**Hand-over note: wafer dicing saw**

I visited a packaging house that cuts silicon wafers into dies. They need an automatic dicing saw that one operator loads by hand and that then aligns and cuts the wafer alone. We expect to build 200 a year.

**The work**
- Wafers of 200 mm, up to 0.725 mm thick, taped to film frames: bore 250, outside 296, 276 across flats, 1.2 mm thick. Streets run in two directions over the full wafer.
- Their hub blades measure 55.56 mm, with a bore of 19.05. They want 50,000 rpm and 0.25 N·m at that speed.
- 5 wafers an hour, loading included, with 80 streets each at 50 mm/s.
- Streets within 5 µm of their place. Cutting depth within 10 µm as the blade wears, without the operator measuring.
- Wafers come out rinsed; the operator finishes drying by hand.
- A blade change within five minutes, with no resetting of the water jets.

**The place**
- At most 900 wide, 1,150 deep and 2,000 high, all fittings included, and 600 kg dry. It is rolled in through a 900 mm doorway.
- The operator stands; the wafer should lie 800 to 1,000 above the floor.
- The room is held within ±1 °C. Slurry is silicon in deionised water.

**Supplies**
- Three phases, 200 to 240 V, 16 A.
- Air at 0.5 MPa, at most 500 L/min. There is no vacuum line.
- Air and water arrive in 8 mm hoses. Mist extraction has a 70 mm hose, the drain a 38 mm hose.

**Safety**
- IEC 60204-1 applies.
- Nobody may reach the blade until it has stopped, not even in a power cut.
- If either air or power fails in mid-cut, the machine must stop undamaged.

# The design

## What a 200 mm wafer asks of the axes

A blade of radius 27.78 cutting 0.73 deep touches √(2 × 27.78 × 0.73) = 6.4 mm to each side of its centre. A full street therefore needs 213 mm of feed, and the chuck must also travel clear to a loading place. X gets 340. The limit switch trips 4 before its left end; there the wafer's edge is 8 past the blade's centre, where 6.4 is needed. Y gets 220 for 200 of streets.

Cutting forces are small: 0.29 N·m at 27.8 mm is 10 N. Stiffness, cleanliness and speed govern the design, not strength.

A street takes 4.3 s to cut and about 1.6 s to lift, return and step. Eighty take 8 minutes, and eight looks at a fresh cut, at an estimated 8 s each, take 1 more. With 2 for loading and alignment that makes 60 / 11 = 5.5 wafers an hour.

## Who moves, and on what

| Choice | Taken | Alternative | Why it loses |
|---|---|---|---|
| Motion | Chuck on X and theta; spindle on Y and Z, from behind a wall | Chuck on X and Y under a fixed spindle | The 296 ring stepping 200 needs a wet room 496 deep, against 417, and both pairs of ways lie under the slurry |
| Spindle bearings | Air | Greased balls | A 26 mm shaft at 50,000 rpm makes 1.3 million mm·rpm, where grease life is short and wear soon shows as run-out |
| Base | Iron casting on three mounts | Axes bolted to the cabinet's frame | Doors, covers and feet would load the ways |
| Front | Two sliding covers | Lifting hood | It would swing into the console, 4 above the covers |

All three linear axes use ball screws of 16 with servo motors. X has a lead of 10, so 600 mm/s is 3,600 rpm. Z has a lead of 2 and a brake, because spindle and microscope could otherwise sink. Theta is a direct drive with 320° of turn.

## A long spindle over a flat wafer

The blade must come 302 forward of the wall, so the spindle stands 345 out of its saddle. Its body is 70 in diameter. A round one would hang 35 below the axis, lower than the blade's own edge at 27.8. The underside is therefore cut flat at 25.5, which leaves 1.5 over the wafer at full depth with a new blade.

The flatted tube has I ≈ 0.68 × 10⁶ mm⁴, so 3EI/L³ is about 10 N/µm. The cutting force bends it 1 µm.

The motor is built in, and cooling water runs out and back through drillings in the housing. 0.29 N·m at 60,000 rpm is 1.8 kW.

## Slurry in front, ways behind

A welded stainless case encloses the cutting and loading rooms. Spindle and microscope enter through shutters that ride with them. The X slide runs under bellows, and the table's cover hangs 28 over a coaming. A water curtain rinses the wafer on its way back, and an air curtain blows water off it.

The wafer lies on a porous plate. Ejectors make the vacuum: 80 kPa over a 200 disc is 2,500 N. Magnets and two pins hold the frame.

## A base on soft mounts

The base and its axes weigh about 284 kg. On mounts of 400, 400 and 670 N/mm they sink 284 × 9.81 / 1,470 = 1.9 mm, which a shim under each mount makes up. That gives about 11 Hz. The shutters float 3 each way to suit.

## Wear, blade changes and failures

A light barrier beside the chuck measures the blade between wafers. Brushes on shaft and chuck let a touch on the chuck's rim calibrate it.

For a blade change an air-driven pin locks the shaft. One thumb screw frees the cooling nozzles, whose block returns onto two pins.

Cover bolts shoot by spring, and need both current and a standstill signal to open. If air fails, a 2 L receiver holds 4 L of free air between 0.5 and 0.3 MPa. At an estimated 44 L/min that is 5.5 s, while braking should take 2.6 s. If power fails, the bearings' valve stays open and the spindle coasts on air.

## Materials and processes at 200 a year

This volume pays for casting patterns, but not for moulds or press tools.

| Pieces | Material | Process and what it asks |
|---|---|---|
| Frames | S235 tube | Sawn, drilled, welded; square ends |
| Doors, most panels, console | DC01, 1.52 | Laser-cut, powder-coated; folds have an inner radius of one thickness |
| Water case | 304, mostly 1.52 | Laser-cut, folded, TIG-welded, passivated |
| Base, column | GJL-300 | Sand-cast, aged, milled; base walls of 16, 1° draft, cells open on one side |
| Saddle, clamp | GJL-300 | Milled from bar, seat honed |
| Y table, Z slide, tail blocks | C45 | Milled; tables ground |
| X table, drive brackets | 6061 | Milled, anodised |
| Theta housing | A356 | Sand-cast, turned all over |
| Hub, support, chuck body | 304 | Turned; seats ground or lapped |
| Spindle housing; shaft; bearings | 304; 440C; CuSn12 | Turned; housing and shaft ground, shaft hardened |
| Blade guard blocks | 304 | Milled, drilled |
| Covers | Acrylic, 4 | Laser-cut, bent hot |

Bought: rails, screws, motors, drives, small bearings, mounts, bellows, air jets, camera, sensors, valves, ejectors, guard locks, switchgear, computer, screen, fittings and fasteners.

## Order of assembly

1. Weld the lower frame; fit castors, feet, mounts and electrics.
2. Lower the base on; build X, Y, column and Z.
3. Build the spindle and clamp it in its saddle.
4. Bolt on the upper frame, shelf and computer; hang the front door.
5. Slide the water case over the spindle from the front.
6. Fit theta unit, bellows, chuck, microscope, blade and guard.
7. Fit covers, console, ducts, the other doors and panels.

## Check against the brief

| Target | Verdict |
|---|---|
| Full 200 mm wafer, two directions | Met: within the limit switches X has 1.6 to spare, Y 16 |
| Film frame | Met: at its height the chuck measures 244 in its bore of 250, and the ring under it 296 outside; with a snag below |
| Blade bore; 50,000 rpm, 0.25 N·m | Bore met: seat of 19.04 for 19.05; rated 0.29 N·m at 60,000, to be tested |
| 5 wafers an hour | Estimate 5.5; to be tested |
| Aligns and cuts alone | Not shown: camera and axes are drawn, but the control program is still to be written and tried |
| 5 µm place, 10 µm depth | Place missed beyond 0.7 K of drift between two looks at a fresh cut; both to be tested |
| Rinsed wafers; five-minute blade change | To be tested |
| 900 × 1,150 × 2,000; doorway | Met: about 800 × 1,010 × 1,813, hose and tower included |
| 600 kg | Met: 530 by estimate |
| Wafer at 800 to 1,000 | Met: wafer at 910, frame at 904 |
| 16 A | Missed until the drives get a line choke: estimate 4,800 W / (√3 × 200 V) = 13.9 A at a power factor of 1 but 16 A at 0.87, and plain rectifiers run lower. The choke's inductance, place and leads are to be worked out, and the current is to be tested. The cabinet's breaker is one of 16 A, since 15 A would ask for a power factor of 0.92 |
| 500 L/min of air | Estimate 440; to be tested |
| Hoses | Sizes met: 8, 70 and 38; the last two push onto stubs only 18 long, which must grow to the 30 that the hoses inside lap |
| Deionised water | Missed at the spray nozzle: it is brass, which such water attacks, and must be stainless |
| IEC 60204-1 | Isolator height met at 650, where at least 600 is asked; the rest to be tested |
| Blade out of reach until stopped | Missed: the bolts lock without power, but the covers stand only 3 deep in their track. Acrylic of 4, 310 wide, has EI = 3,000 × 310 × 4³ / 12 = 5 × 10⁶ N·mm², so between guide and track a bolted cover bends by an estimated 4 per newton of lift, and 1 N beyond its weight frees its foot. Deeper grooves don't cure this: at 20 deep, with the console bearing on the cover, about 50 N would do. The feet must be hooked into the track; the hooks' shape, and how the covers then go in, are to be worked out, and a pull test must not free a bolted cover |
| Air or power failure | Missed: if both fail, the spindle isn't braked, and either failure stops the ejectors that hold wafer and chuck. A vacuum reserve behind check valves must hold them until the blade is clear or still; its size is to be worked out, and each failure is to be tested |

Weak spots, all of them open:
- The open cover leaves the frame's left 10 mm covered, so the operator slips it in underneath; the buyer must be asked whether that will do.
- The stainless spindle grows 430 × 17 × 10⁻⁶ = 7 µm per kelvin between key and blade. The aluminium microscope arm grows about as much the same way, but drift within one wafer shows. At 0.7 K the 5 µm are used up, so after every tenth street the microscope measures the fresh cut against its street, which shows the growth of spindle and arm together, and Y is corrected. What then counts is the drift between two looks, about a minute apart; whether ten streets are few enough is to be tested.
- The Y scale lies about 140 below the cut, so 10 µrad of pitch costs 1.4 µm; the pitch must be measured along Y and corrected in the control.
- Shaft whirl is estimated to start at 67,000 rpm with the loosest fit, a thin margin over 60,000; unless a run-up at that fit proves it, the inverter must be capped at the 50,000 asked.
- If air and power fail together, the spindle isn't braked and may touch its bearings. A power cut can stop the compressor too, so a 24 V buffer must let the inverter brake on the rotor's energy; its size is to be worked out.
- A blade with 0.98 of exposure has under 0.26 left for wear on the thickest wafers; which exposure theirs have is a question for the buyer.
- The case floor is level, so slurry must be flushed to the drain; if a trial shows that the cutting water leaves it lying, the floor needs a fall.

## Next

The model that follows has no line choke, no hooks on the covers' feet, no 24 V buffer and no vacuum reserve, and still has the brass nozzle and the short stubs; all six must be put right before release.

design.py (build123d, millimetres) builds the pieces and their assembly, and ends with product, the parts list, where each made piece names the folder of its shop programs. Its other words: bodies: what moves as one, the first standing still; joins: how the copies of a body hold; joints: a tree, each at 0 in the pose drawn; stops: copies that meet at the end of a range; loops: pins that close a linkage; couples: gears, screws, belts and cables; followers: pushed along until they touch; springs: their two ends; order: each copy with the way it comes from, and how far; show: about six seconds of the product at work; along: threaded on before the wire is fixed; slings: cloth or cord fast to two bodies; bends: pressed aside as the other moves; yearly: how many are made in a year; spec: the ratings, loads, sizes and flows of such a product; drives: what moves each axis; tools: tool points with their payload; unit: two parts of one bought reducer or screw; harnesses: wires and cables with their ends, holds and runs, cut to length; tolerances: datums, sizes and fits that matter, by piece. Part 1 of 9:

FILE: design.py
"""Automatic single-spindle dicing saw for 200 mm wafers.

X feeds the chuck under the blade, Y steps the spindle from street to street, Z sets the depth, theta turns the chuck.
The cabinet's pieces have their origin on the floor under the middle of the front face; doors, feed axes, chuck and spindle have their own.
"""

from dataclasses import dataclass, replace
from math import asin, cos, degrees, hypot, radians, sin, sqrt, tan

from build123d import *


UP, DOWN, RIGHT, LEFT, BACK, FRONT = (0, 0, 1), (0, 0, -1), (1, 0, 0), (-1, 0, 0), (0, 1, 0), (0, -1, 0)
SIDES = (-1, 1)
CUT = Mode.SUBTRACT

# Stock
THIN, SHEET, PLATE, PANE = 1.21, 1.52, 2.28, 4
TUBE, TUBE_WALL, TUBE_CORNER = 50.8, 3, 5
SLIM, SLIM_WALL, SLIM_CORNER = 25.4, 2, 3
CAP_T, BAR_T = 9.53, 12.7

# Envelope
HALF, DEPTH, HEIGHT = 325, 950, 1600
SKIRT_Z, DECK_Z, LEDGE_Z = 70, 756, 920
WALL_Y, SEAM = 417, 2.5
WALL_FACE = WALL_Y - SHEET

# Frame
FRAME_X, FRAME_Y0, FRAME_Y1, FRAME_Z0, BEARER_TOP = 300, 38, 946, 85, 450
POST_X, UPRIGHT_X = FRAME_X - TUBE / 2, FRAME_X - SLIM / 2
POST_YS = (FRAME_Y0 + TUBE / 2, FRAME_Y1 - TUBE / 2)
UPRIGHT_YS = (WALL_Y + TUBE / 2, POST_YS[1])
RING_ZS = (FRAME_Z0 + TUBE / 2, BEARER_TOP - TUBE / 2)
CAP_TOP, CAP_REACH = DECK_Z - TUBE, 45
POST_TOP, FRAME_TOP, SHELF_Z = CAP_TOP - CAP_T, HEIGHT - SHEET, 1420
TIE_YS = (WALL_Y + SLIM / 2, FRAME_Y1 - SLIM / 2)
FLOOR_Z, CASE_BOSS_D, CASE_BOSS_THREAD = FRAME_Z0 + TUBE + PLATE, 10, 14
FOOT_X, FOOT_YS, CASTOR_X, FOOT_BAR_Z = 283, (122, 862), 200, FRAME_Z0 - BAR_T
FOOT_BAR_HALF, FOOT_THREAD, CASTOR_HOLES, STUB_L = 38, 16, 52, 75

# Doors and panels
PANEL_DEPTH, PIVOT, STRIKER_RISE, LATCH_TRAVEL, DOOR_SWING = 20, 7.5, 12, 6, 90
HINGE_ARM_W, HINGE_FOOT_T = 11, 8
VENT, VENT_PITCH, VENT_COUNT, VENT_CENTRE = (30, 5), (40, 10), (5, 7), (528, 1515)
REAR_SPLITS = (FRAME_Z0, 261, 700, 1001, FRAME_TOP)
BOSS_D, BOSS_L, BOSS_THREAD = 12, HALF - FRAME_X - SHEET, (4, 11)
RIB_L, RIB_HALF, RIB_FOOT, RIB_H, RIB_ZS = 830, 20, 14, 15, (240, 450)  # hat sections inside the long panels
STAY_L, STAY_W, STAY_T, STAY_RISE, STAY_SLOT_Y, STAY_SLOT_W = 250, 16, 4.76, 2.5, 11, 7.3
STAY_POST_X, STAY_POST_D, STAY_JOURNAL, STAY_WASHER = 150, 14, (8, 5), (12, 4.3, 1)

# Console
CONSOLE_Y, CONSOLE_Z = 297, 1225
CONSOLE_FACE = CONSOLE_Y + SHEET
SCREEN_AT, SCREEN, SCREEN_BACK = (18, 1386), (304, 232), CONSOLE_FACE + 42
HATCH_AT, HATCH = (-234, 1325), (90, 104)
CONTROL_X, PORT_Z, POWER_Z, SERVICE_Z, STOP_Z = 240, 1501, 1433, 1373, 1302
PORT_WINDOW, KEY_HOLE, BUTTON_HOLE, SWITCH_WINDOW_D = (16.2, 12.2), 16.4, 22.4, 14
CONSOLE_BRACKET = (30, 150)  # leg and half height
TOWER_AT, TOWER_D, TOWER_BASE, TOWER_TIER, TOWER_THREAD = (-238, 383, HEIGHT), 40, 108, 35, (30, 6)

# Water case and covers
CASE_X0, HOOD_X1, ROOF_Y, ROOF_Z, LEDGE_W = -390, -278, 293, 1208, 46
CASE_SPAN = (CASE_X0 + SHEET, HALF - SHEET)
CASE_FLOOR = DECK_Z + SHEET
APRON_OPENING_HALF, CASE_BRACKET = 272, (22, 38, 90)  # legs and half height
CEILING_ZS = (1160, 1122, 1137)  # front edge, rear edge and top of the rear flange
COVER_Y, KNEE_Z, BROW_Y, COVER_TOP, COVER_STEP = 22, 1070, 100, 1221, 7
COVER_RADII, HOOD_RADII = (15, 50), (25, 50)  # outside, at the brow and the knee
COVER_FOOT, COVER_BACK, COVER_TRAVEL = 923, 405.5, 285
STOP_PIN_D, TRACK_PIN_L, GUIDE_PIN_L = 4, 8, 16
LEFT_COVER, RIGHT_COVER, TONGUE_END = (-284, 22), (15, HALF), 310
COVER_TAIL = (60, 50)  # length and width, under the hood
TRACK_SPAN, TRACK_TOP, GUIDE_YS, GUIDE_TOP = (-292, 322), 926, (398, 413), 1224.5
HANDLE_W, HANDLE_H, HANDLE_DEPTH, HANDLE_Z = 33, 88, 20, 971
COVER_LOCKS_AT, COVER_BOLT_D, COVER_BOLT_TRAVEL, COVER_LOCK_H = [(x, y, CONSOLE_Z + SHEET) for x, y in ((-274, 318), (30, 362))], 6, 15, 48  # left and right cover
PARTITION_X, PASS_YS, PASS_TOP, SKIRT_YS, SKIRT_ZS, PARTITION_FOOT, LIP = 20, (66, 395), 1005, (50, 402), (918, 1025), 898, 9
STITCH_ZS, STITCH_L, STITCH_GAP = range(935, 1176, 60), 8, 1  # the partition meets the rear wall on short welded lands, with an open seam between them
SKIRT_SLOT, DRIP_RAIL_YS, DRIP_RAIL = 10, (315, 200), (14, 20)  # the slots' length between centres; the rail's ends, and its width and height
CURTAIN_TUBE = (6.35, 4.15, 16)  # outside, bore and bend radius
CURTAIN_X, CURTAIN_FRONT, CURTAIN_ZS, ELBOW_REACH, ELBOW_SOCKET = PARTITION_X + SHEET + CURTAIN_TUBE[0] / 2, 52, (790, 924), 14, (7, 20)
WALL_ELBOWS = [(x, WALL_FACE, 856) for x in (245, 227)]  # water and air
CURTAIN_PATHS = [[(CURTAIN_X + step, CURTAIN_FRONT, CURTAIN_ZS[1]), (CURTAIN_X + step, y - ELBOW_REACH, CURTAIN_ZS[1]), (CURTAIN_X + step, y - ELBOW_REACH, CURTAIN_ZS[0] + step),
                  (x, y - ELBOW_REACH, CURTAIN_ZS[0] + step), (x, y - ELBOW_REACH, z - ELBOW_SOCKET[0])] for step, (x, y, z) in zip((0, CURTAIN_TUBE[0]), WALL_ELBOWS)]
GLAND_D, MIST_D, DRAIN_D, SPIGOT_L, SPIGOT_WALL = 36, 69.85, 38.1, 90, 1.5
GLAND_AT, MIST_AT = (-227, 1096), (-235, 928)
DRAIN_AT, DRAIN_FALL, DRAIN_NOTCH_HALF = (-220, CASE_FLOOR + DRAIN_D / 2 - SPIGOT_WALL), 40, 7  # the bore's lowest line is flush with the floor
SUMP_XS, SUMP_TOP, SUMP_DEPTH = (-272, -163), 878, 60
STRAINER_Y, STRAINER_TOP, STRAINER_TAB, WEIR_TOP = 447, 821, (-268, -240), 796
STRAINER_SLOT, STRAINER_PITCH, STRAINER_SLOTS = (34, 2), 6, 17  # the slots run down through the bend
GUN_AT, CLIP_XS, COIL_AT, HOSE_ENTRY = (203, -13, 859), (233, 283), (380, -16), (284, 31, 610)
HOSE_EXIT_Z, HOSE_EXIT_D = 340, 25

# Chuck and X table
CHUCK_X, CHUCK_Y, CHUCK_TOP = 168, 222, 910
POROUS_D, CHUCK_FLAT_D, CHUCK_D, RING_D, SUPPORT_D = 200, 210, 250, 296, 135
RING_TOP, SUPPORT_TOP, HUB_TOP, ROTOR_TOP = 904, 892, 872, 830
THETA_RANGE = (-100, 220)
CHUCK_BOSS_R, HOLD_DOWN_R, HUB_FOOT, UNION_PORT_X = 12, 15.5, ROTOR_TOP - 4, 6
WAFER_GROOVES, HOLD_DOWN_GROOVES = range(18, 91, 18), (34, 46, 58)
WAFER_GROOVE, HOLD_DOWN_GROOVE, VACUUM_BORE, PLENUM_D, POROUS_T = (3.2, 1.5), (2, 1), 6, 20, 5  # width and depth
THETA_FLANGE_R, THETA_WALL_RS, THETA_CABLE_HOLE, UNION_D, STEM_SEAT = 99, (73, 83), (55, 22), 24, (12, 14)  # place and diameter; diameter and depth
ROTOR_BORE, HUB_FLANGE_R, HUB_FLANGE_T, HUB_R, SUPPORT_HEM, SUPPORT_SKIRT_T, CHUCK_BOSS_H = 40, 52, 5, 30, 856, 8, 4
THETA_MOTOR_R, THETA_PILOT_H, SUPPORT_PILOT_H, PILOT_PLAY = 70, 6, 3, 0.02
UNION_FLOAT, TORQUE_PIN_Y, TORQUE_PIN_D, STEM_FLANGE_R = 0.5, -16.3, 3, 19.8
STEM_SEALS = ((0, STEM_SEAT[0]), (HOLD_DOWN_R, 5))  # place and bore of the O-rings under the hub
RING_SEAT_R, RING_SEAT_Z, RING_STEP_R, RING_RIM_T, FRAME_PIN_D, FINGER_NOTCH = 105, SUPPORT_TOP + 4, 130, 6, 3, (80, 8)  # width and depth
MAGNET_R, MAGNET_ANGLES, HUB_SEAL_D = 137, (33, 45, 57), 7  # in each quarter of the ring
HUB_SEALS, HUB_SEAL_SEAT = [(x, 0, HUB_TOP) for x in (0, HOLD_DOWN_R)], (HUB_SEAL_D + 2.4, 0.8)
SPLASH_XS, SPLASH_HALF, SPLASH_SLOPE, SENSOR_BRACKET_XS = (-165, -132, -46), 151, 25, (-97, -75)
DECK_HALF, DECK_UNDER, COAMING_HALF, COAMING_TOP = (114, 149), 845, 127, 823
DECK_TOP = DECK_UNDER + SHEET
BELLOWS_HALF, BELLOWS_HEM, PLEAT, BELLOWS_ENDS = 145, 795, 15, (-374, 309)
LAP_W, LAP_HALF, GASKET_T, GASKET_SET = 14, 132, 1, 0.8  # the sealed lap reaches past the coamings; the gasket free and squeezed
LAP_TOP, SPLASH_SPACER = DECK_TOP + GASKET_SET + THIN, (7, 3.2, 2)  # the splash plate lies on the lap and on two spacers
LEFT_FOLDS, RIGHT_FOLDS = [1] * 8 + [0.4] + [1] * 10, [1] * 15  # widths; the narrow fold is the seam of two lengths
SENSOR_AT, DECK_GROMMET_AT = (-134, 108, 880), (-60, 108, DECK_UNDER)
HOSE_GROMMETS_AT = [(x, y, DECK_UNDER) for x, y in ((-60, 94), (-44, 108), (-74, 70))]  # rinse, blow and lid
FORK_HALF, FORK_XS, FORK_H, BEAM_H = (2, 3.5), (-20, -12), 31.5, 30.5  # inside and outside
FORK_X, SENSOR_BODY = sum(FORK_XS) / 2, (-FORK_XS[0], 11, 16)  # half length, half width and height
SENSOR_PORTS = [(SENSOR_BODY[0], s * 7.5, 6) for s in SIDES]  # water and air
LID_T, LID_PLAY, LID_YS, LID_TRAVEL = 0.76, 0.3, (-18, 6), 15
LID_CYLINDER, LID_CYLINDER_YS, LID_PORT_Y = (16, 12), (-77, -37), -43  # width and height
CURTAIN_JET_PITCHES, CURTAIN_JET_D, CURTAIN_JET_LEAN = (10, 5), 0.4, 25  # water and air; the jets lean toward the cutting room

# Spindle and microscope
BLADE_AT, SPINDLE_D, BOLT_R = (-60, 335, 965), 70, 29.5
SPINDLE_X, BLADE_Y, SPINDLE_Z = BLADE_AT
NOSE_Y, BODY_Y, TAIL_Y, END_Y = 16, 34, 520, 540
SPINDLE_FLAT, FLAT_END = 25.5, 330  # the underside clears the wafer
JOURNAL_D, THRUST_GAP, BUSH_D, STATOR_D = 26, 0.015, 38, 44
JOURNAL_GAP, JET, JET_SEAT_D, JET_POCKET = 0.015, (2, 0.12), 2.05, 0.1  # outside and bore; the gap is the widest allowed, since a wider one lets the shaft whirl
JOURNAL_BAND, THRUST_BAND = 0.006, 0.004  # on each diameter, toward a closer gap; on each face, either way
BUSH_PLAY, BUSH_LEAD_IN, BUSH_STOP, THRUST_RIM_R, THRUST_SLIP = 0.02, 0.5, (17.5, 10), 20.3, 0.2  # the stop's radius and length
THRUST_YS, COLLAR_YS, REAR_BUSH_YS, STATOR_YS = (BODY_Y - 8, BODY_Y), (BODY_Y, 42), (170, 220), (240, 282)
FRONT_BUSH_YS, CARRIER_YS, SHAFT_END, MAGNET_L = (50, 100), (284, 322), 318, (STATOR_YS[1] - STATOR_YS[0]) // 2
CARRIER_WEB, JOURNAL_END, RELIEF_R = 16, REAR_BUSH_YS[1] + 3, 1
STATOR_TEETH, TOOTH_W, STATOR_SLOT_RS, SLOT_CORNER, SLOT_LINER = 9, 3.7, (12.1, 17), 1, 0.1
TAPER, NECK_Y, NECK_R, COLLAR_R, ROTOR_R = [(5, -6), (6, 8)], 9, 10, 20, 7
CARRIER_BORE, LEAD_WINDOW, SOCKET_D, SPIGOT_Y = 40, (-14, 9), 16, TAIL_Y - 4  # place and diameter
BRUSH_Y, BRUSH_ANGLES, CHUCK_BRUSH_ANGLES, BRUSH_PLAY = CARRIER_YS[1] - CARRIER_WEB / 2, (60, 135), (160, 200), 0.3
STUB_R, STUB_Y, STUB_BORE = 4, CARRIER_YS[0] + 3, 10  # the shaft's thin end, on which the brushes run
BRUSH_D, BRUSH_THREAD, BRUSH_REACH, BRUSH_TAG = 7, (10, 1), SPINDLE_D / 2 - STUB_R, (8, 0, 6.5)  # diameter and pitch; from the holder's seat to the carbon's tip
BLADE_R, BLADE_BORE, BLADE_HUB_T, FLANGE_D, FLANGE_FRONT, FLANGE_RECESS, FLANGE_RELIEF = 27.78, 19.05, 5, 46, -11, (11, -9), (16.6, (-6.3, -4.8))  # diameter and place
BLADE_NUT_D, BLADE_NUT_THREAD, BLADE_NUT_DISH, PIN_HOLE = 37, 18, 1.5, (2.2, 3)
RELIEFS = ((19, COLLAR_YS[0] + THRUST_GAP - RELIEF_R), (25, COLLAR_YS[1] - THRUST_GAP + RELIEF_R), (19, JOURNAL_END + RELIEF_R), (13, STATOR_YS[0] + RELIEF_R))  # diameter and middle of the groove at each shoulder
LOCK_Y, LOCK_TRAVEL, LOCK_PIN_D, LOCK_BORE, LOCK_SEAT_D, LOCK_PLUG_D = 115, 3.5, 4, 7, 10, 12
LOCK_TIP, LOCK_FLOOR, LOCK_HEAD, LOCK_SHOULDER, LOCK_RIM, LOCK_PLUG_RS = 13.5, 16, 24, 26, 27, (31, 34.4)  # from the spindle's axis
LOCK_SEAL_AT, LOCK_GROOVE = 25.5, (5.22, 1.5)
LOCK_SPRING, LOCK_SOCKET = (6.6, 0.6, 12.5), (4.2, 3.5)  # outside, wire and free length; diameter and depth in the shaft
WATER_ANGLES, AIR_ANGLE, EXHAUST_ANGLE, LOCK_ANGLE = (156, -24, 24, 204), 90, 115, 180  # water enters at the first and leaves at the second
THRUST_FEED_YS, EXHAUST_YS = (29, 48), (38, 44, 135, 230)
CHANNEL_D, CHANNEL_SEAL_D, PORT_D, BUSH_PRESS, SLEEVE_SHRINK = 4, 5, 4, 0.03, 0.04
O_RING_SEAT, WATER_TURN = (CHANNEL_SEAL_D + 2.4, 0.8), (4, 5)  # width and depth
SMALL_PLUG_D, WATER_PLUG_D, WATER_PLUG_X = 3, 4, 32
AIR_DRILLING_L, NOSE_DRILLING_L, COOLER_DRILLING_L = 18, 15, 15
JOURNAL_GROOVE, THRUST_GROOVE = (32, 4), (42, 2)  # diameter and width of the supply grooves
THRUST_JET, THRUST_JET_R, THRUST_JET_COUNT, THRUST_POCKET = (2, 0.2, 3), 16.5, 12, 0.03  # outside, bore and length: 15 N/um, and 150 N either way with 5 um left
THRUST_BORE, THRUST_WAY_D, ROOT_VENT_D, ROOT_RELIEF_L = 27, 1.2, 2, 4
HOUSING_BORE = [(STATOR_D / 2, BODY_Y), (STATOR_D / 2, FRONT_BUSH_YS[0]), (BUSH_D / 2, FRONT_BUSH_YS[0]), (BUSH_D / 2, REAR_BUSH_YS[0] - BUSH_STOP[1]), (BUSH_STOP[0], REAR_BUSH_YS[0] - BUSH_STOP[1]),
                (BUSH_STOP[0], REAR_BUSH_YS[0]), (BUSH_D / 2, REAR_BUSH_YS[0]), (BUSH_D / 2, REAR_BUSH_YS[1]), (20.5, REAR_BUSH_YS[1]), (20.5, STATOR_YS[0]),
                (STATOR_D / 2, STATOR_YS[0]), (STATOR_D / 2, CARRIER_YS[0]), (STATOR_D / 2 + 0.5, CARRIER_YS[0]), (STATOR_D / 2 + 0.5, TAIL_Y)]
HOLDER_YS, HOLDER_HALF = (345, 515), (50, 55)
DOWEL, SADDLE_DOWEL_YS, KEY_SEAT_R = (6, 20), (360, 500), 28  # two dowels level the saddle on the slide, a third keys the spindle in it
GUARD_YS, GUARD_TOP, GUARD_ARCH_D, GUARD_BACK_Z, GUARD_BORE, FITTING_THREAD = (-12, 10), 42, 60, 18, 24, (6, 8)
HOOD_XS, HOOD_CHIN, HOOD_FOOT, SHOWER_XS, SPRAY_XS, SPRAY_T = (-33, 25), (-20, 11), 20, (34, 45), (36, 60), 12
COOLER_X, COOLER_Y, COOLER_FRONT, COOLER_FOOT, COOLER_TAIL = -38, 5.5, -14, 3, (-82, 5.5)
COOLER_PIN, COOLER_PIN_XS, COOLER_KEY_Z, COOLER_GROOVE = (3, 8), (-56, -37), 22, (3.04, 2.5)  # diameter and length; width and depth
SHOWER_SLOT, SPRAY_SLOT = (29.5, (25, 37.5)), (44, (8.3, 24.2))  # x, and the heights of the ends' centres
NOZZLE_PATH, NOZZLE_TUBE, NOZZLE_JETS = [(COOLER_X, 0, 9), (COOLER_X, 0, -23.5), (12, 0, -23.5)], (3, 2.1, 11), (-8, -2, 4)
SCOPE_XS, SCOPE_YS, SCOPE_ZS = (31, 96), (302, 658), (965, 1184)
SCOPE_X, ARM_W, ARM_H = sum(SCOPE_XS) / 2, 44.45, 76.2
ARM_Z = SCOPE_ZS[0] + THIN
ARM_FRONT, ARM_SEAT_YS, LENS_BORE, CAMERA_SEAT, ARM_HOSE_HOLE = BLADE_Y - 23, (660, 696), 19, (20, 14), 14
LENS_HOOD_D, LENS_HOOD_TIP_D, LENS_HOOD_H, LENS_HOOD_RIM, APERTURE_D = 44, 24, 17, 9, 12
ARM_WINDOW_YS, ARM_WINDOW_ZS = ((377, 493), (512, 628)), (ARM_Z + 15, ARM_Z + ARM_H - 15)
LENS_SHUTTER_YS, LENS_SHUTTER_W, LENS_SHUTTER_TRAVEL, LENS_SHUTTER_ROOM = (BLADE_Y - 10.5, 396), 22, 20, 2
CYLINDER, CYLINDER_AT, CYLINDER_PORT_Y = (22, 48, 13), (SCOPE_X, 425, ARM_WINDOW_ZS[0]), 9  # width, length and height; middle of its front lower edge
ROD_Z = ARM_WINDOW_ZS[0] + CYLINDER[2] / 2
SHUTTER_T, SHUTTER_ROOM, WIPER_T = 3, 4, 5
SHUTTER_FLOAT, WIPER_W, WIPER_GRIP = 3, 2.5, 0.2  # the shutters float each way with the base on its mounts
GUTTER_Z, GUTTER, GUTTER_SLOPE, GUTTER_MOUTH = 826, (80, 235, 12), 2, (72, 8)  # width, length and depth; width and height
WEEP_XS, WEEP = (50, 110), (20, 6)  # drain the scope shutter's pocket into the case
SCOPE_GASKET_TOP = ROOF_Z - 5
SPINDLE_SHUTTER_ZS, SCOPE_SHUTTER_XS, SCOPE_SHUTTER_ZS = (879, 1042), (21, 140), (862, 1228)
SPINDLE_WINDOW_HALF, SPINDLE_SHUTTER_HALF, SPINDLE_PLATE_HALF = 38, 49, 64
SPINDLE_PLATE_ZS, SPINDLE_SLOT_FOOT, SPINDLE_GUIDE_FOOT = (848, 1082), 880, 820
SCOPE_WINDOW_X, SCOPE_WINDOW_ZS = 133, (874, 931)  # the window's wider foot

# Base and feed axes
CAST_WALL, CAST_RIB, CAST_STOCK, DRAFT = 16, 12, 4, 1
CAST_CORNER, CAST_FILLET, CAST_EDGE, PAD_FILLET = 14, 5, 4, 3
LEAN = tan(radians(DRAFT))
BASE_Z, PAD_H, SHOULDER_H, WING_TOP = 490, 5, 3, 635
X_BED, Y_BED = ((-315, 315), (105, 339)), ((-90, 190), (435, 935))
WING_HALF, WING_YS, WING_END, WING_CELL_ENDS = 290, (440, 382), 610, (577, 543)
RAIL_PAD, SCALE_PAD = (2, 16), ((-28, 28), (-10, 10))  # the first past the rail's ends and to each side of its middle
PILLAR = (25, 29, 200)  # radii and height
MOUNTS = ((-210, CHUCK_Y), (210, CHUCK_Y), (50, 800))
MOUNT_D, MOUNT_FREE, MOUNT_SINK = 70, BASE_Z - BEARER_TOP, 1.9  # the mounts stand loaded; a shim under each makes up what it has sunk
X_RIBS, Y_RIBS = (MOUNTS[0][0], 0, MOUNTS[1][0]), (660, MOUNTS[2][1])
RAIL_W, RAIL_H, RAIL_PITCH, RAIL_END, BLOCK_TOP = 20, 18, 60, 20, 30
SCREW_Z, TROUGH_Z, TROUGH_HALF, NUT_XS, BRACKET_L = -12, -47, 52, (-62, -32), 82
NUT_X, NUT_HALF, NIPPLE_Y, DOG_HALF, DOG_SLOT, LIMIT_Y = sum(NUT_XS) / 2, 26, 42, 12, 3, -39
TAIL_BEARING_W, TAIL_FLOAT, TAIL_CLIP = 8, 2, (7, 14, 0.9)  # the clip's groove, outside and thickness
BUFFER, STOP_BLOCK_L, STOP_BLOCK_HALF, STOP_BLOCK_HS = (5, 32, 13), 11, (17, 30), (14, 8)  # thickness, width and height; the block's middle and its ears
BEARING_NIP = 0.5  # the fixed bearing stands proud of its seat, so that the cap bears on it alone
FIXED_BEARING_D, FIXED_BEARING_W, SHOULDER_D, CAP_D, CAP_W, TAIL_BEARING_D, TAIL_SHOULDER_D = 28, 16, 24, 47, 6, 26, 21
MOTOR_PILOT, MOTOR_SHAFT_D, BRACKET_HALF, BRACKET_FOOT, TAIL_XS = (50, 3), 14, 33, (50, 12), (-16, 4)  # diameter and length; half width and height
X_TABLE_HALF, Y_TABLE_HALF, Z_SLIDE_HALF, Z_SLIDE_SPAN, NUT_BORE = (101, 112), 140, 100, (-143, 104), 28.2
HOSE_WAY, LOOP_BRACKET_X, LOOP_BRACKET_FOOT, LOOP_BRACKET_HALF = (22, 16), 87, 694, 22  # half width and depth
COLUMN_X1, COLUMN_HALF, COLUMN_FOOT, COLUMN_LEDGE, COLUMN_BOLT_Y = 180, 100, (124, 25), 18.5, 113
COLUMN_KNEE, COLUMN_HEAD_X, COLUMN_WAY_T, COLUMN_END_STOCK = 950, 134, 22, 6
COLUMN_CELL_HALF, COLUMN_CELL_ZS, COLUMN_RIBS = 86, (820, 1188), (936, 1056)
SCALE_AT, SCALE = (-65, -76), (244, 14, 3)
LOOP_Y, LOOP_XS, LOOP_ZS, LOOP_CLAMP_H, LOOP_HOLE_X = 400, (-31, 139), (WING_TOP + PAD_H, 731.5), 21, 23
LOOP_CLAMP_HALF, CHAIN_W, CHAIN_WALL, CHAIN_PITCH = 12, 22, 1.5, 19
CHAIN_R, CHAIN_BED = (LOOP_ZS[1] - LOOP_ZS[0]) / 2, ((-225, -15), (LOOP_Y - 23, LOOP_Y + 23))

# Electrics and utilities
SWITCHGEAR_Y, SWITCHGEAR_Z, DRIVE_PLATE_Y, UTILITY_X, UNIT_Z, UNIT_EAR = 92, 585, 270, 150, 270, 3
PLATE_TOP, PLATE_FOOT, DRIVE_PLATE_HALF, UTILITY_YS, WATER_PLATE_XS = 380, 45, 235, (425, 943), (-240, -70)
SWITCHGEAR_HALF, SWITCHGEAR_LIP, HINGE_ROOM = (240, 112), 32, 66
DRIP_TRAY_XS, DRIP_TRAY_YS, DRIP_TRAY_RIMS, DRIP_TRAY_STEP_Y = (UTILITY_X, 246), (526, 941), (23, 42), 820
TRAY_SPIGOT, TRAY_OUTLET_AT, TRAY_HOSE_LAP = (12.7, 30), (217, FLOOR_Z + 12.5), 20  # diameter and length
CONTROLLER_TRAY_Z, CONTROLLER_TRAY, DOWNPIPE_AT = 1230, (66, 20), (-178, 460)  # depth and rim
SHELF_HALF, SHELF_OPENINGS = 265, (((-240, -80), (730, 880)), ((180, 255), (835, 893)))
BOARD_AT, BOARD, WATER_Z = (-160, 600, SHELF_Z + 10), (100, 160), 1310
AIR_Z, AIR_PORT_H, FLOW_PORT_H, EXHAUST_PORT_H, SMALL_FITTING_H = 303, 32, 17, 22, 16
LANE, TRAY_X, TRAY_YS, RISER_XS, RISER_ZS = 16, 132, (280, 390, 500, 610, 720), (-140, 221), range(560, 1311, 125)
TRAY_TOP, RISER_Y = BEARER_TOP + SHEET, FRAME_Y1 - TUBE - PLATE
VALVES = ("spindle air", "purge air", "lens shutter", "shaft lock", "wafer vacuum", "chuck vacuum", "cooling water", "cutting water", "curtain water", "curtain air", "sensor water", "sensor air")
AIR_OUTLETS = {"sensor lid": 4, "sensor blow": 4, "ejector 1": 6, "ejector 2": 6, "gun": 6, "curtain": 6, "bearings": 6, "purge": 4, "lock": 4, "shutter": 4}
RECEIVER_HEAD, RECEIVER_PORT_YS = (50, 36, 22), (-9, 9)
SENSED, LAMPS, BUS = ("air good", "wafer held", "chuck held", "flow good", "leak"), ("green", "amber", "red"), ("+24V", "0V", "A", "B")
FIELD, SIDE_DOOR_NETS = ("24V field", "0V"), ("upper door 1", "upper door 2", "side door 1", "side door 2")
BOARD_PLUGS = {  # kind, place on the board, and the nets of its pins
    "J1": ("Micro-Fit", (-26, 66), ("24V in", "0V", "S11", "S21", "safe", "start", "side door 1", "side door 2", "S31", "S41", "S32", "S42", "axes safe", "standstill")),
    "J2": ("Micro-Fit", (0, -66), ("+24V", *LAMPS, "+24V", "start", "+24V", "service", "S11", "S21", "+24V", "0V",
                                   "upper door 1", "upper door 2", "standstill", "left release", "S31", "S41", "standstill", "right release", "S32", "S42")),
    "J3": ("Micro-Fit", (12, 66), (*FIELD, *VALVES, *SENSED, "0V", *SIDE_DOOR_NETS)),
    "J4": ("JST XH", (-38, 34), BUS),
    "J5": ("JST XH", (41, -4), BUS[1:]),
    "J6": ("JST XH", (41, 50), BUS[:2]),
}


@dataclass(frozen=True)
class Feed:
    """A ball-screw axis. Its X runs toward the motor from the screw's shoulder, its Z rises from the rail seats."""
    name: str
    origin: tuple
    along: tuple
    up: tuple
    travel: float
    lead: float
    gauge: float
    rail_from: float
    rail_holes: int
    table_at: float
    table_t: float
    spread: float
    screw_length: float
    motor_length: float
    cable_side: int
    overruns: tuple
    nipple_way: int = -1
    spare: float = 0  # of the travel, between its place as drawn and the home buffer

    @property
    def span(self):
        return self.spare - self.travel, self.spare

    @property
    def place(self):
        return Plane(self.origin, self.along, self.up).location

    @property
    def rail_length(self):
        return (self.rail_holes - 1) * RAIL_PITCH + 2 * RAIL_END

    @property
    def rails(self):
        return [Pos(self.rail_from, s * self.gauge) for s in SIDES]

    @property
    def blocks(self):
        return [Pos(self.table_at + e * self.spread, s * self.gauge) * Rot(0, 0, 90 - 90 * e) for s in SIDES for e in SIDES]

    @property
    def buffers(self):
        """The faces that the nut bracket meets."""
        return [Pos(NUT_XS[1] + self.span[1], 0, TROUGH_Z), Pos(NUT_XS[0] + self.span[0], 0, TROUGH_Z) * Rot(0, 0, 180)]

    @property
    def limits(self):
        """The dog shades each sensor its overrun before the buffer; the first also gives home. On Z the second trips before the blade's hub reaches the chuck."""
        return [Pos(x, LIMIT_Y, TROUGH_Z) for x in (NUT_X + DOG_HALF + self.span[1] - self.overruns[0], NUT_X - DOG_HALF + self.span[0] + self.overruns[1])]

    @property
    def outlet(self):
        return Pos(BRACKET_L + self.motor_length - 37, -self.cable_side * LIMIT_Y, SCREW_Z - 12)


X_FEED = Feed("X", (131, CHUCK_Y, 660), RIGHT, UP, travel=340, lead=10, gauge=85, rail_from=-421, rail_holes=10, table_at=CHUCK_X - 131, table_t=25, spread=65, screw_length=423, motor_length=100, cable_side=-1, overruns=(4, 4))
Y_FEED = Feed("Y", (50, 755, 740), BACK, UP, travel=220, lead=5, gauge=110, rail_from=-295, rail_holes=8, table_at=45, table_t=30, spread=80, screw_length=303, motor_length=85, cable_side=-1, overruns=(2, 2))
Z_FEED = Feed("Z", (40, 800, 1120), UP, LEFT, travel=32.2, lead=2, gauge=75, rail_from=-242, rail_holes=4, table_at=-120, table_t=20, spread=55, screw_length=105, motor_length=125, cable_side=1, overruns=(1, 0.2),
              nipple_way=1, spare=4)  # on the lower buffer the spindle's flat stays 1.3 above the chuck
FEEDS = (X_FEED, Y_FEED, Z_FEED)
SHUTTER_RANGE = (Z_FEED.span[0] - SHUTTER_FLOAT, Z_FEED.span[1] + SHUTTER_FLOAT)
X_TABLE_TOP, Y_TABLE_TOP = (f.origin[2] + BLOCK_TOP + f.table_t for f in FEEDS[:2])
THETA_FLOOR, UNION_FOOT, COLUMN_TOP = X_TABLE_TOP + 15, X_TABLE_TOP + 1, Z_FEED.origin[2] + BRACKET_L


@dataclass(frozen=True)
class Door:
    """A door's X runs from its hinged edge, its Y inward from its outer face. frame_y and post_x are the faces of the post that carries it."""
    name: str
    place: Location
    width: float
    zs: tuple
    depth: float
    latch: tuple
    switch: tuple
    hinge_zs: tuple
    frame_y: float
    post_x: float
    stay_seat_z: float

    @property
    def latch_place(self):
        return self.place * Pos(self.latch[0], 0, self.latch[1])

    @property
    def earth_studs(self):
        """One on the post and one on the door."""
        z = self.hinge_zs[0] + 150
        return [self.place * facing((self.post_x - 16, self.frame_y, z), FRONT), self.place * facing((self.post_x + 30, SHEET, z), BACK)]

    @property
    def stay(self):
        """The stay turns on a post on the frame; its far end lies over the slot in the door's lower flange."""
        y = self.frame_y + SLIM / 2
        return Pos(STAY_POST_X, y, self.zs[0] + STAY_RISE) * Rot(0, 0, degrees(asin((STAY_SLOT_Y - y) / STAY_L)))

    @property
    def stay_post(self):
        """Its place, and the height of its collar."""
        x, y, z = self.stay.position
        reach = z + STAY_JOURNAL[1] / 2 - self.stay_seat_z
        return self.place * facing((x, y, self.stay_seat_z), (0, 0, reach)), abs(reach) - STAY_JOURNAL[1] / 2

    def at_switch(self, y):
        return self.place * Plane((self.switch[0], y, self.switch[1]), RIGHT, FRONT).location


SIDE_Y, UPPER_Y = FRAME_Y0 + SEAM, WALL_Y + SEAM
LOWER_ZS, UPPER_ZS = (SKIRT_Z, DECK_Z - 2), (DECK_Z, HEIGHT)
FRONT_DOOR = Door("Front door", Pos(-HALF, 0), 2 * HALF, LOWER_ZS, FRAME_Y0, (583, 703), (550, 730), (210, 634), FRAME_Y0, HALF - FRAME_X + TUBE, FRAME_Z0)
SIDE_DOOR = Door("Side door", Pos(HALF, SIDE_Y) * Rot(0, 0, 90), DEPTH - SIDE_Y, LOWER_ZS, PANEL_DEPTH, (810, 708), (856, 730), (150, 660), HALF - FRAME_X, TUBE - SEAM, FRAME_Z0)
UPPER_DOOR = Door("Upper door", Pos(HALF, UPPER_Y) * Rot(0, 0, 90), DEPTH - UPPER_Y, UPPER_ZS, PANEL_DEPTH, (422, 1513), (455, 1522), (850, 1450), HALF - FRAME_X, TUBE - SEAM, DECK_Z)
DOORS = (FRONT_DOOR, SIDE_DOOR, UPPER_DOOR)


@dataclass(frozen=True)
class Unit:
    """A bought unit that stands on a plate by two ears: width along X, length along Y, height along Z. Its ports take hoses of these diameters."""
    size: tuple
    places: tuple
    ports: tuple = ()

    def port(self, k):
        width, length, height = self.size
        return ((k + 0.5) / len(self.ports) - 0.5) * width, -length / 3, height / 2


def on_drive_plate(*xs):
    return tuple(Plane((x, DRIVE_PLATE_Y, UNIT_Z), RIGHT, FRONT).location for x in xs)


def on_utility_plate(z, *ys):
    return tuple(Plane((UTILITY_X, y, z), BACK, RIGHT).location for y in ys)


DRIVE_UNITS = {
    "Servo drive": Unit((40, 160, 135), on_drive_plate(210, 0, 50, -50)),
    "Spindle inverter": Unit((110, 160, 160), on_drive_plate(130)),
    "Mains filter": Unit((70, 150, 110), on_drive_plate(-125)),
    "Power supply": Unit((60, 125, 120), on_drive_plate(-200)),
}
UTILITY_UNITS = {
    "Air regulator": Unit((53, 170, 70), on_utility_plate(AIR_Z - 33, 780)),
    "Mist separator": Unit((53, 150, 60), on_utility_plate(AIR_Z - 23, 715)),
    "Valve manifold": Unit((96, 60, 80), on_utility_plate(AIR_Z, 628.5), tuple(AIR_OUTLETS.values())),
    "Pressure switch": Unit((30, 30, 80), on_utility_plate(AIR_Z, 553.5)),
    "Vacuum ejector": Unit((24, 70, 75), on_utility_plate(318, 505, 465), (6, 6)),
    "Coolant valve": Unit((36, 50, 70), on_utility_plate(200, 655), (6, 8)),
    "Cutting water valve": Unit((60, 50, 70), on_utility_plate(200, 600), (4, 6, 8, 8)),
    "Flow switch": Unit((30, 70, 60), on_utility_plate(211, 547), (6, 8)),
    "Junction box": Unit((90, 50, 24), on_utility_plate(195, 477)),
}
WATER_UNITS = {"Flow controller": Unit((30, 70, 60), tuple(Plane((-215 + 30 * k, WALL_Y + SLIM + PLATE, WATER_Z), LEFT, BACK).location for k in range(5)), (6,))}
FLOOR_UNITS = {
    "Transformer": Unit((150, 130, 145), (Pos(-100, 520, FLOOR_Z),)),
    "Air receiver": Unit((120, 130, 225), (Pos(-125, 685, FLOOR_Z),)),
    "Braking resistor": Unit((60, 165, 30), (Pos(-40, 355, FLOOR_Z) * Rot(0, 0, -90),)),
}
RECEIVER_PORTS = [(RECEIVER_HEAD[0] / 2, y, FLOOR_UNITS["Air receiver"].size[2] - RECEIVER_HEAD[2] / 2) for y in RECEIVER_PORT_YS]  # in and out
TRAY_UNITS = {"Leak sensor": Unit((30, 30, 16), (Pos(185, 700, FLOOR_Z + SHEET),))}
SHELF_UNITS = {"Computer": Unit((280, 300, 105), (Pos(100, 660, SHELF_Z + PLATE),))}
UNITS = DRIVE_UNITS | UTILITY_UNITS | WATER_UNITS | FLOOR_UNITS | TRAY_UNITS | SHELF_UNITS


def facing(point, way):
    """The place at point whose Z looks along way."""
    return Plane(point, z_dir=way).location


def ring(radius, count, start=0):
    return [(radius * cos(radians(start + 360 * k / count)), radius * sin(radians(start + 360 * k / count))) for k in range(count)]


def corners(u, v):
    return [(a * u, b * v) for a in SIDES for b in SIDES]


def about(middle, half):
    return middle - half, middle + half


def on_console(z):
    return Plane((CONTROL_X, CONSOLE_Y, z), RIGHT, FRONT).location


def on_spindle(angle, y):
    (x, z), = ring(SPINDLE_D / 2 - 0.1, 1, angle)
    return facing((x, y, z), (x, 0, z))


# Places of the modules and of repeated pieces
CHUCK, SPINDLE = Pos(CHUCK_X, CHUCK_Y), Pos(BLADE_AT)
SENSOR = CHUCK * Pos(SENSOR_AT)
LID_NUTS = [Plane((FORK_X, y, LID_CYLINDER[1] / 2), RIGHT, way).location for y, way in ((LID_YS[0], FRONT), (LID_YS[0] + LID_T, BACK))]
FRONT_POSTS, REAR_POSTS = ([Pos(s * POST_X, y, FRAME_Z0) for s in SIDES] for y in POST_YS)
SILLS, SIDE_RAILS = ([Pos(-POST_X, FRAME_Y0 + TUBE, z), Pos(POST_X, FRAME_Y1 - TUBE, z) * Rot(0, 0, 180)] for z in RING_ZS)
CROSS_RAILS = [Pos(0, y, z) for z in RING_ZS for y in POST_YS]
BEARERS = [Pos(0, y, RING_ZS[1]) for _, y in MOUNTS[1:]]
FRONT_CAPS, REAR_CAPS = ([Pos(s * POST_X, y, POST_TOP) for s in SIDES] for y in POST_YS)
FOOT_BARS = [Pos(0, y, FOOT_BAR_Z) for y in FOOT_YS]
FEET = [Pos(s * FOOT_X, y) for y in FOOT_YS for s in SIDES]
CASTORS = [Pos(s * CASTOR_X, y, FOOT_BAR_Z) for y in FOOT_YS for s in SIDES]
DECK_RAILS = [Pos(s * UPRIGHT_X, FRAME_Y0, DECK_Z - TUBE / 2) for s in SIDES]
DECK_TIE = Pos(0, FRAME_Y0 + SLIM / 2, DECK_Z - TUBE / 2)
FRONT_UPRIGHTS, REAR_UPRIGHTS = ([Pos(s * UPRIGHT_X, y, DECK_Z) for s in SIDES] for y in UPRIGHT_YS)
TOP_RAILS = [Pos(s * UPRIGHT_X, WALL_Y + TUBE, FRAME_TOP - TUBE / 2) for s in SIDES]
CROSS_TIES = [Pos(0, y, z - TUBE / 2) for z in (SHELF_Z, FRAME_TOP) for y in TIE_YS]
STRIKER_STUB = Pos(UPRIGHT_X, FRAME_Y1 - TUBE, FRAME_TOP - 1.5 * TUBE)
LOWER_BOSSES = [(y, z) for y in POST_YS for z in (170, 660)]
UPPER_BOSSES = [(y, z) for y in UPRIGHT_YS for z in (810, 1460)]
PANEL_RIBS = [Plane((-s * (HALF - SHEET), (SIDE_Y + DEPTH) / 2, z), BACK, (s, 0, 0)).location for s in SIDES for z in RIB_ZS]
HANDLES = [Pos(HOOD_X1 + 2, COVER_Y + COVER_STEP, HANDLE_Z), Pos(HALF - 1, COVER_Y, HANDLE_Z) * Rot(0, 180, 0)]

HANDLE_STUDS = [place * facing((9, 0, s * 28), BACK) for place in HANDLES for s in SIDES]
SCREEN_BOSSES = [(SCREEN_AT[0] + u, SCREEN_AT[1] + v) for u, v in corners(120, 140)]
HATCH_BOSSES = [(HATCH_AT[0] + s * 67, HATCH_AT[1]) for s in SIDES]
GROOVE_YS = (COVER_Y + PANE / 2, COVER_Y + COVER_STEP + PANE / 2)
GROOVE_ZS = (COVER_TOP - PANE / 2, COVER_TOP - COVER_STEP - PANE / 2)
TRACK_PINS = [(x + s * STOP_PIN_D / 2, y, TRACK_TOP - TRACK_PIN_L)
              for x, s, y in ((LEFT_COVER[0], -1, GROOVE_YS[1]), (LEFT_COVER[1] + COVER_TRAVEL, 1, GROOVE_YS[1]), (RIGHT_COVER[0] - COVER_TRAVEL, -1, GROOVE_YS[0]))]
GUIDE_PIN = (TONGUE_END + STOP_PIN_D / 2, WALL_Y - 1 - GUIDE_PIN_L, GROOVE_ZS[0] + 0.25)
CASE_BRACKETS = [Pos(0, 0, 1090) * Rot(0, turn, 0) for turn in (0, 180)]
CEILING_SLOPE = (CEILING_ZS[0] - CEILING_ZS[1]) / (WALL_FACE - ROOF_Y)
DRIP_RAIL_AT = Plane((PARTITION_X, DRIP_RAIL_YS[0], CEILING_ZS[0] - CEILING_SLOPE * (DRIP_RAIL_YS[0] - ROOF_Y) - 2), RIGHT, (0, CEILING_SLOPE, 1)).location
COAMINGS = [Pos(sum(BELLOWS_ENDS) / 2, CHUCK_Y) * Rot(0, 0, turn) for turn in (0, 180)]
END_PLATES = [Pos(x, CHUCK_Y) * Rot(0, 0, turn) for x, turn in zip(BELLOWS_ENDS, (180, 0))]
BELLOWS_FRAMES = [END_PLATES[0], CHUCK * Pos(-DECK_HALF[0], 0), CHUCK * Pos(DECK_HALF[0], 0) * Rot(0, 0, 180), END_PLATES[1]]
LEFT_BELLOWS = (BELLOWS_ENDS[0] + THIN, CHUCK_X - DECK_HALF[0] - THIN)
RIGHT_BELLOWS = (CHUCK_X + DECK_HALF[0] + THIN, BELLOWS_ENDS[1] - THIN)
MIST_YS = (WALL_FACE, FRAME_Y1 - 70)
DRAIN_YS = (WALL_Y + SUMP_DEPTH - SHEET, FRAME_Y1 - 70)
HOSE_LAP = 30
FRAME_PINS = [Pos(127.5, y, RING_TOP - RING_RIM_T) for y in (-60.4, 63.5)]  # in the two notches of a film frame 200
MAGNETS = [(x, y, RING_TOP - 4) for start in MAGNET_ANGLES for x, y in ring(MAGNET_R, 4, start)]
UNION_PORTS = [CHUCK * Pos(s * UNION_PORT_X, 0, UNION_FOOT) for s in SIDES]
GUARD_PORTS = [(-51, 21, GUARD_TOP), (37, 21, GUARD_TOP), (38.5, -2, GUARD_TOP), (53.5, -18, 31)]
COOLER_PORT, COOLER_KNOB, SHOWER_JET = (-59, 0, 14), Pos(-41, 4, GUARD_TOP + 1), (GUARD_PORTS[2][0], 0, -4)
SHOWER_PLUG = facing((SHOWER_JET[0], GUARD_YS[0], SHOWER_JET[2]), FRONT)
LENS_HOOD = Pos(SCOPE_X, BLADE_Y, SCOPE_ZS[0])
NUT_PIN_HOLES = [(x, FLANGE_FRONT, z) for x, z in ring(15.5, 4, 50)]
SPRAY_NOZZLE = Pos(52.5, -18, 2) * Rot(0, 10, 0)
WATER_CHANNELS, (AIR_CHANNEL, EXHAUST_CHANNEL, LOCK_CHANNEL), SPINDLE_BOLTS = (
    [ring(BOLT_R, 1, a)[0] for a in angles] for angles in (WATER_ANGLES, (AIR_ANGLE, EXHAUST_ANGLE, LOCK_ANGLE), (40, 140, 220, 320)))
THROUGH_CHANNELS, SEALED_CHANNELS = ([*WATER_CHANNELS, AIR_CHANNEL, last] for last in (EXHAUST_CHANNEL, LOCK_CHANNEL))
WATER_X, WATER_RISE = WATER_CHANNELS[2]
LOCK = facing((0, LOCK_Y, 0), LEFT)
LOCK_SOCKETS = [facing((s * JOURNAL_D / 2, LOCK_Y, 0), (s, 0, 0)) for s in SIDES]
SPINDLE_PORTS = [facing((x, END_Y, z), BACK) for x, z in (*WATER_CHANNELS[:2], AIR_CHANNEL, EXHAUST_CHANNEL, LOCK_CHANNEL)]
JOURNAL_FEED_YS = [(front + 12, rear - 12) for front, rear in (FRONT_BUSH_YS, REAR_BUSH_YS)]
NOSE_DRILLING, *AIR_DRILLINGS = [on_spindle(AIR_ANGLE, y) for y in sum(JOURNAL_FEED_YS, THRUST_FEED_YS)] + [on_spindle(EXHAUST_ANGLE, y) for y in EXHAUST_YS]
THRUST_VENT, ROOT_VENT = (on_spindle(EXHAUST_ANGLE, y) for y in EXHAUST_YS[:2])
SADDLE_DOWELS, SPINDLE_KEY = [facing((HOLDER_HALF[0] - DOWEL[1] / 2, y, 0), RIGHT) for y in SADDLE_DOWEL_YS], facing((HOLDER_HALF[0] - DOWEL[1] - 0.5, sum(HOLDER_YS) / 2, 0), RIGHT)
COOLER_PINS = [facing((x, NOSE_Y, COOLER_KEY_Z), FRONT) for x in COOLER_PIN_XS]
WATER_DRILLINGS = [facing((s * WATER_PLUG_X, TAIL_Y + 7, s * WATER_RISE), (s, 0, 0)) for s in SIDES]
COOLER_DRILLING = facing((COOLER_X, GUARD_YS[1], COOLER_PORT[2]), BACK)
SHAFT_BRUSHES = [Plane((x, BRUSH_Y, z), (s * z, 0, -s * x), (x, 0, z)).location for s, angle in zip(SIDES, BRUSH_ANGLES) for x, z in ring(SPINDLE_D / 2, 1, angle)]
CHUCK_BRUSHES = [Plane((x, y, ROTOR_TOP + HUB_FLANGE_T / 2), DOWN, (x, y, 0)).location for angle in CHUCK_BRUSH_ANGLES for x, y in ring(THETA_WALL_RS[1], 1, angle)]
BRUSHES = [SPINDLE * place for place in SHAFT_BRUSHES] + [CHUCK * place for place in CHUCK_BRUSHES]
SOCKET_MOUTH = Pos(0, END_Y + 40, 0) * Rot(0, 38, 0) * Pos(0, 0, 18)
INLETS = [(x, FRAME_Y1 + SHEET, z) for x, z in ((172, 236), (172, 200), (202, 200), (232, 200), (202, 236), (232, 236))]  # air, cooling water in, cutting water, cooling water out, two vacuum drains
TRAY_SPIGOTS = [facing((TRAY_OUTLET_AT[0], DRIP_TRAY_YS[1] - SHEET, TRAY_OUTLET_AT[1]), BACK), facing((*DOWNPIPE_AT, CONTROLLER_TRAY_Z + SHEET), DOWN), Pos(*DOWNPIPE_AT, SUMP_TOP - SHEET)]
LEAK_SENSOR_STUDS = [UNITS["Leak sensor"].places[0] * Pos(0, s * (UNITS["Leak sensor"].size[1] / 2 + 7)) for s in SIDES]
ISOLATOR_AT, MAINS_GLAND_AT, FAN_AT = (4 - HALF, 580, 650), (-200, FRAME_Y1 + SHEET, 190), (-150, FRAME_Y1, 1485)  # the isolator's handle is over 600 high, to IEC 60204-1
DRIVE_FANS_AT = [(s * 50, FRAME_Y1, 335) for s in SIDES]
FANS = [facing(point, FRONT) for point in (FAN_AT, *DRIVE_FANS_AT)]
ROD_NUTS = [Plane((SCOPE_X, y, ROD_Z), RIGHT, way).location for y, way in ((LENS_SHUTTER_YS[1], BACK), (LENS_SHUTTER_YS[1] - SHEET, FRONT))]
COVER_MAGNETS = [(-255, 350, GROOVE_ZS[1] - 1.5), (285, 350, GROOVE_ZS[0] - 1.5)]
DOOR_SWITCHES = [door.at_switch(door.frame_y) for door in DOORS]
COVER_SWITCHES = [Pos(x, y, CONSOLE_Z + SHEET) for x, y, _ in COVER_MAGNETS]
COVER_LOCKS = [Pos(point) for point in COVER_LOCKS_AT]
RISERS = [Pos(x, RISER_Y) for x in RISER_XS]
FLOOR_DUCTS = [Pos(20, POST_YS[0], FRAME_Z0 + TUBE), Pos(-232, 570, FLOOR_Z) * Rot(0, 0, 90)]
EARTH_STUDS = [Pos(-160, 850, FLOOR_Z), Pos(130, 860, SHELF_Z + PLATE), facing((225, WALL_Y, 1150), BACK), facing((-135, FRAME_Y1, 235), FRONT),
               *[stud for door in DOORS for stud in door.earth_studs],
               Pos(50, 865, FLOOR_Z), Pos(50, POST_YS[1], FRAME_Z0 + TUBE), Pos(-252, 850, SHELF_Z + PLATE), facing((SLIM - FRAME_X, POST_YS[1], 1485), RIGHT),
               Pos(-185, 850, FLOOR_Z), Pos(-POST_X, 560, BEARER_TOP)]
AIR_NIPPLES = [facing((UTILITY_X + AIR_PORT_H, y, AIR_Z), BACK) for y in (747.5, 682.5, 574.5)]
LOOP_CLAMPS = [Pos(x, LOOP_Y, z) for x, z in zip(LOOP_XS, LOOP_ZS)]
SENSOR_HOLE = 8.5  # for the plug under a sensor
SCALE_HEAD = Y_FEED.place * Pos(*SCALE_AT)
COLUMN_DOWELS = [(x, Z_FEED.origin[1] + s * COLUMN_BOLT_Y, Y_TABLE_TOP - 12) for x, s in zip((82, 135), SIDES)]
SHELF_TOP, RAIL_UNDER = SHELF_Z + PLATE, BEARER_TOP - TUBE
TIE_MOUNTS = {  # carrier, point, its face's way, the bundle's way and diameter
    "x table": ("Loop bracket-1", (130, 353, LOOP_ZS[1]), UP, (0.8, 0.6, 0), 10),
    "z slide front": ("Z slide-1", (0, 676, 1100), UP, LEFT, 9.6),
    "saddle": ("Spindle saddle-1", (SPINDLE_X + 22, 730, SPINDLE_Z + HOLDER_HALF[1]), UP, BACK, 4.8),
    "scope arm": ("Scope arm-1", (SCOPE_X, 560, ARM_Z + ARM_H), UP, BACK, 9.6),
    **{f"{name} drop": ("Bearer-1", (x, CHUCK_Y, BEARER_TOP), UP, BACK, d) for name, x, d in (("theta", -50, 7.8), ("y", 0, 10.9), ("z", 50, 10.1))},
    **{f"bearer {k}": ("Bearer-1", (x, CHUCK_Y - TUBE / 2, RING_ZS[1]), FRONT, RIGHT, d) for k, (x, d) in enumerate(((-170, 3), (-20, 3), (155, 5.1)), 1)},
    "rear bearer": ("Bearer-2", (-60, MOUNTS[2][1], RAIL_UNDER), DOWN, BACK, 9.8),
    "drain": ("Bearer-2", (190, MOUNTS[2][1] - 10, RAIL_UNDER), DOWN, BACK, 13.6),
    **{f"shelf {k}": ("Shelf-1", (x, y, SHELF_Z), DOWN, BACK, d) for k, (x, y, d) in enumerate(((-215, 620, 4.8), (-140, 640, 3.7), (200, 475, 3.7)), 3)},
    **{f"console {k}": ("Shelf-1", (x, y, SHELF_TOP), UP, along, d) for k, (x, y, along, d) in enumerate(((-160, 465, BACK, 12), (30, 460, RIGHT, 9), (190, 460, RIGHT, 9), (253, 650, BACK, 3)), 1)},
    **{f"left rail {k}": ("Side rail-1", (-POST_X, y, RAIL_UNDER), DOWN, BACK, 12.5) for k, y in enumerate((700, 450, 200), 1)},
    **{f"right rail {k}": ("Side rail-2", (POST_X, y, RAIL_UNDER), DOWN, BACK, d) for k, (y, d) in enumerate(((750, 15), (440, 6), (300, 6), (180, 6)), 1)},
    "front rail": ("Cross rail-3", (0, FRAME_Y0, RING_ZS[1]), FRONT, UP, 21),
    "under front rail": ("Cross rail-3", (-175, POST_YS[0], RAIL_UNDER), DOWN, RIGHT, 10.5),
    **{f"floor {k}": ("Floor pan-1", (x, y, FLOOR_Z), UP, BACK, d) for k, (x, y, d) in enumerate(((-251, 240, 23), (80, 470, 9.8), (286, 700, 3.4), (0, 850, 3.4), (50, 560, 3.4), (262, 740, 8)), 1)},
    "valve fork": ("Side rail-2", (POST_X - 10, 510, RAIL_UNDER), DOWN, BACK, 8.3),
    "drive plate": ("Drive plate-1", (95, DRIVE_PLATE_Y + PLATE, 345), BACK, UP, 7),
    "receiver hose": ("Bearer-2", (100, MOUNTS[2][1], RAIL_UNDER), DOWN, BACK, 6),
    "mains up": ("Rear post-1", (-POST_X, FRAME_Y1 - TUBE, 540), FRONT, UP, 13),
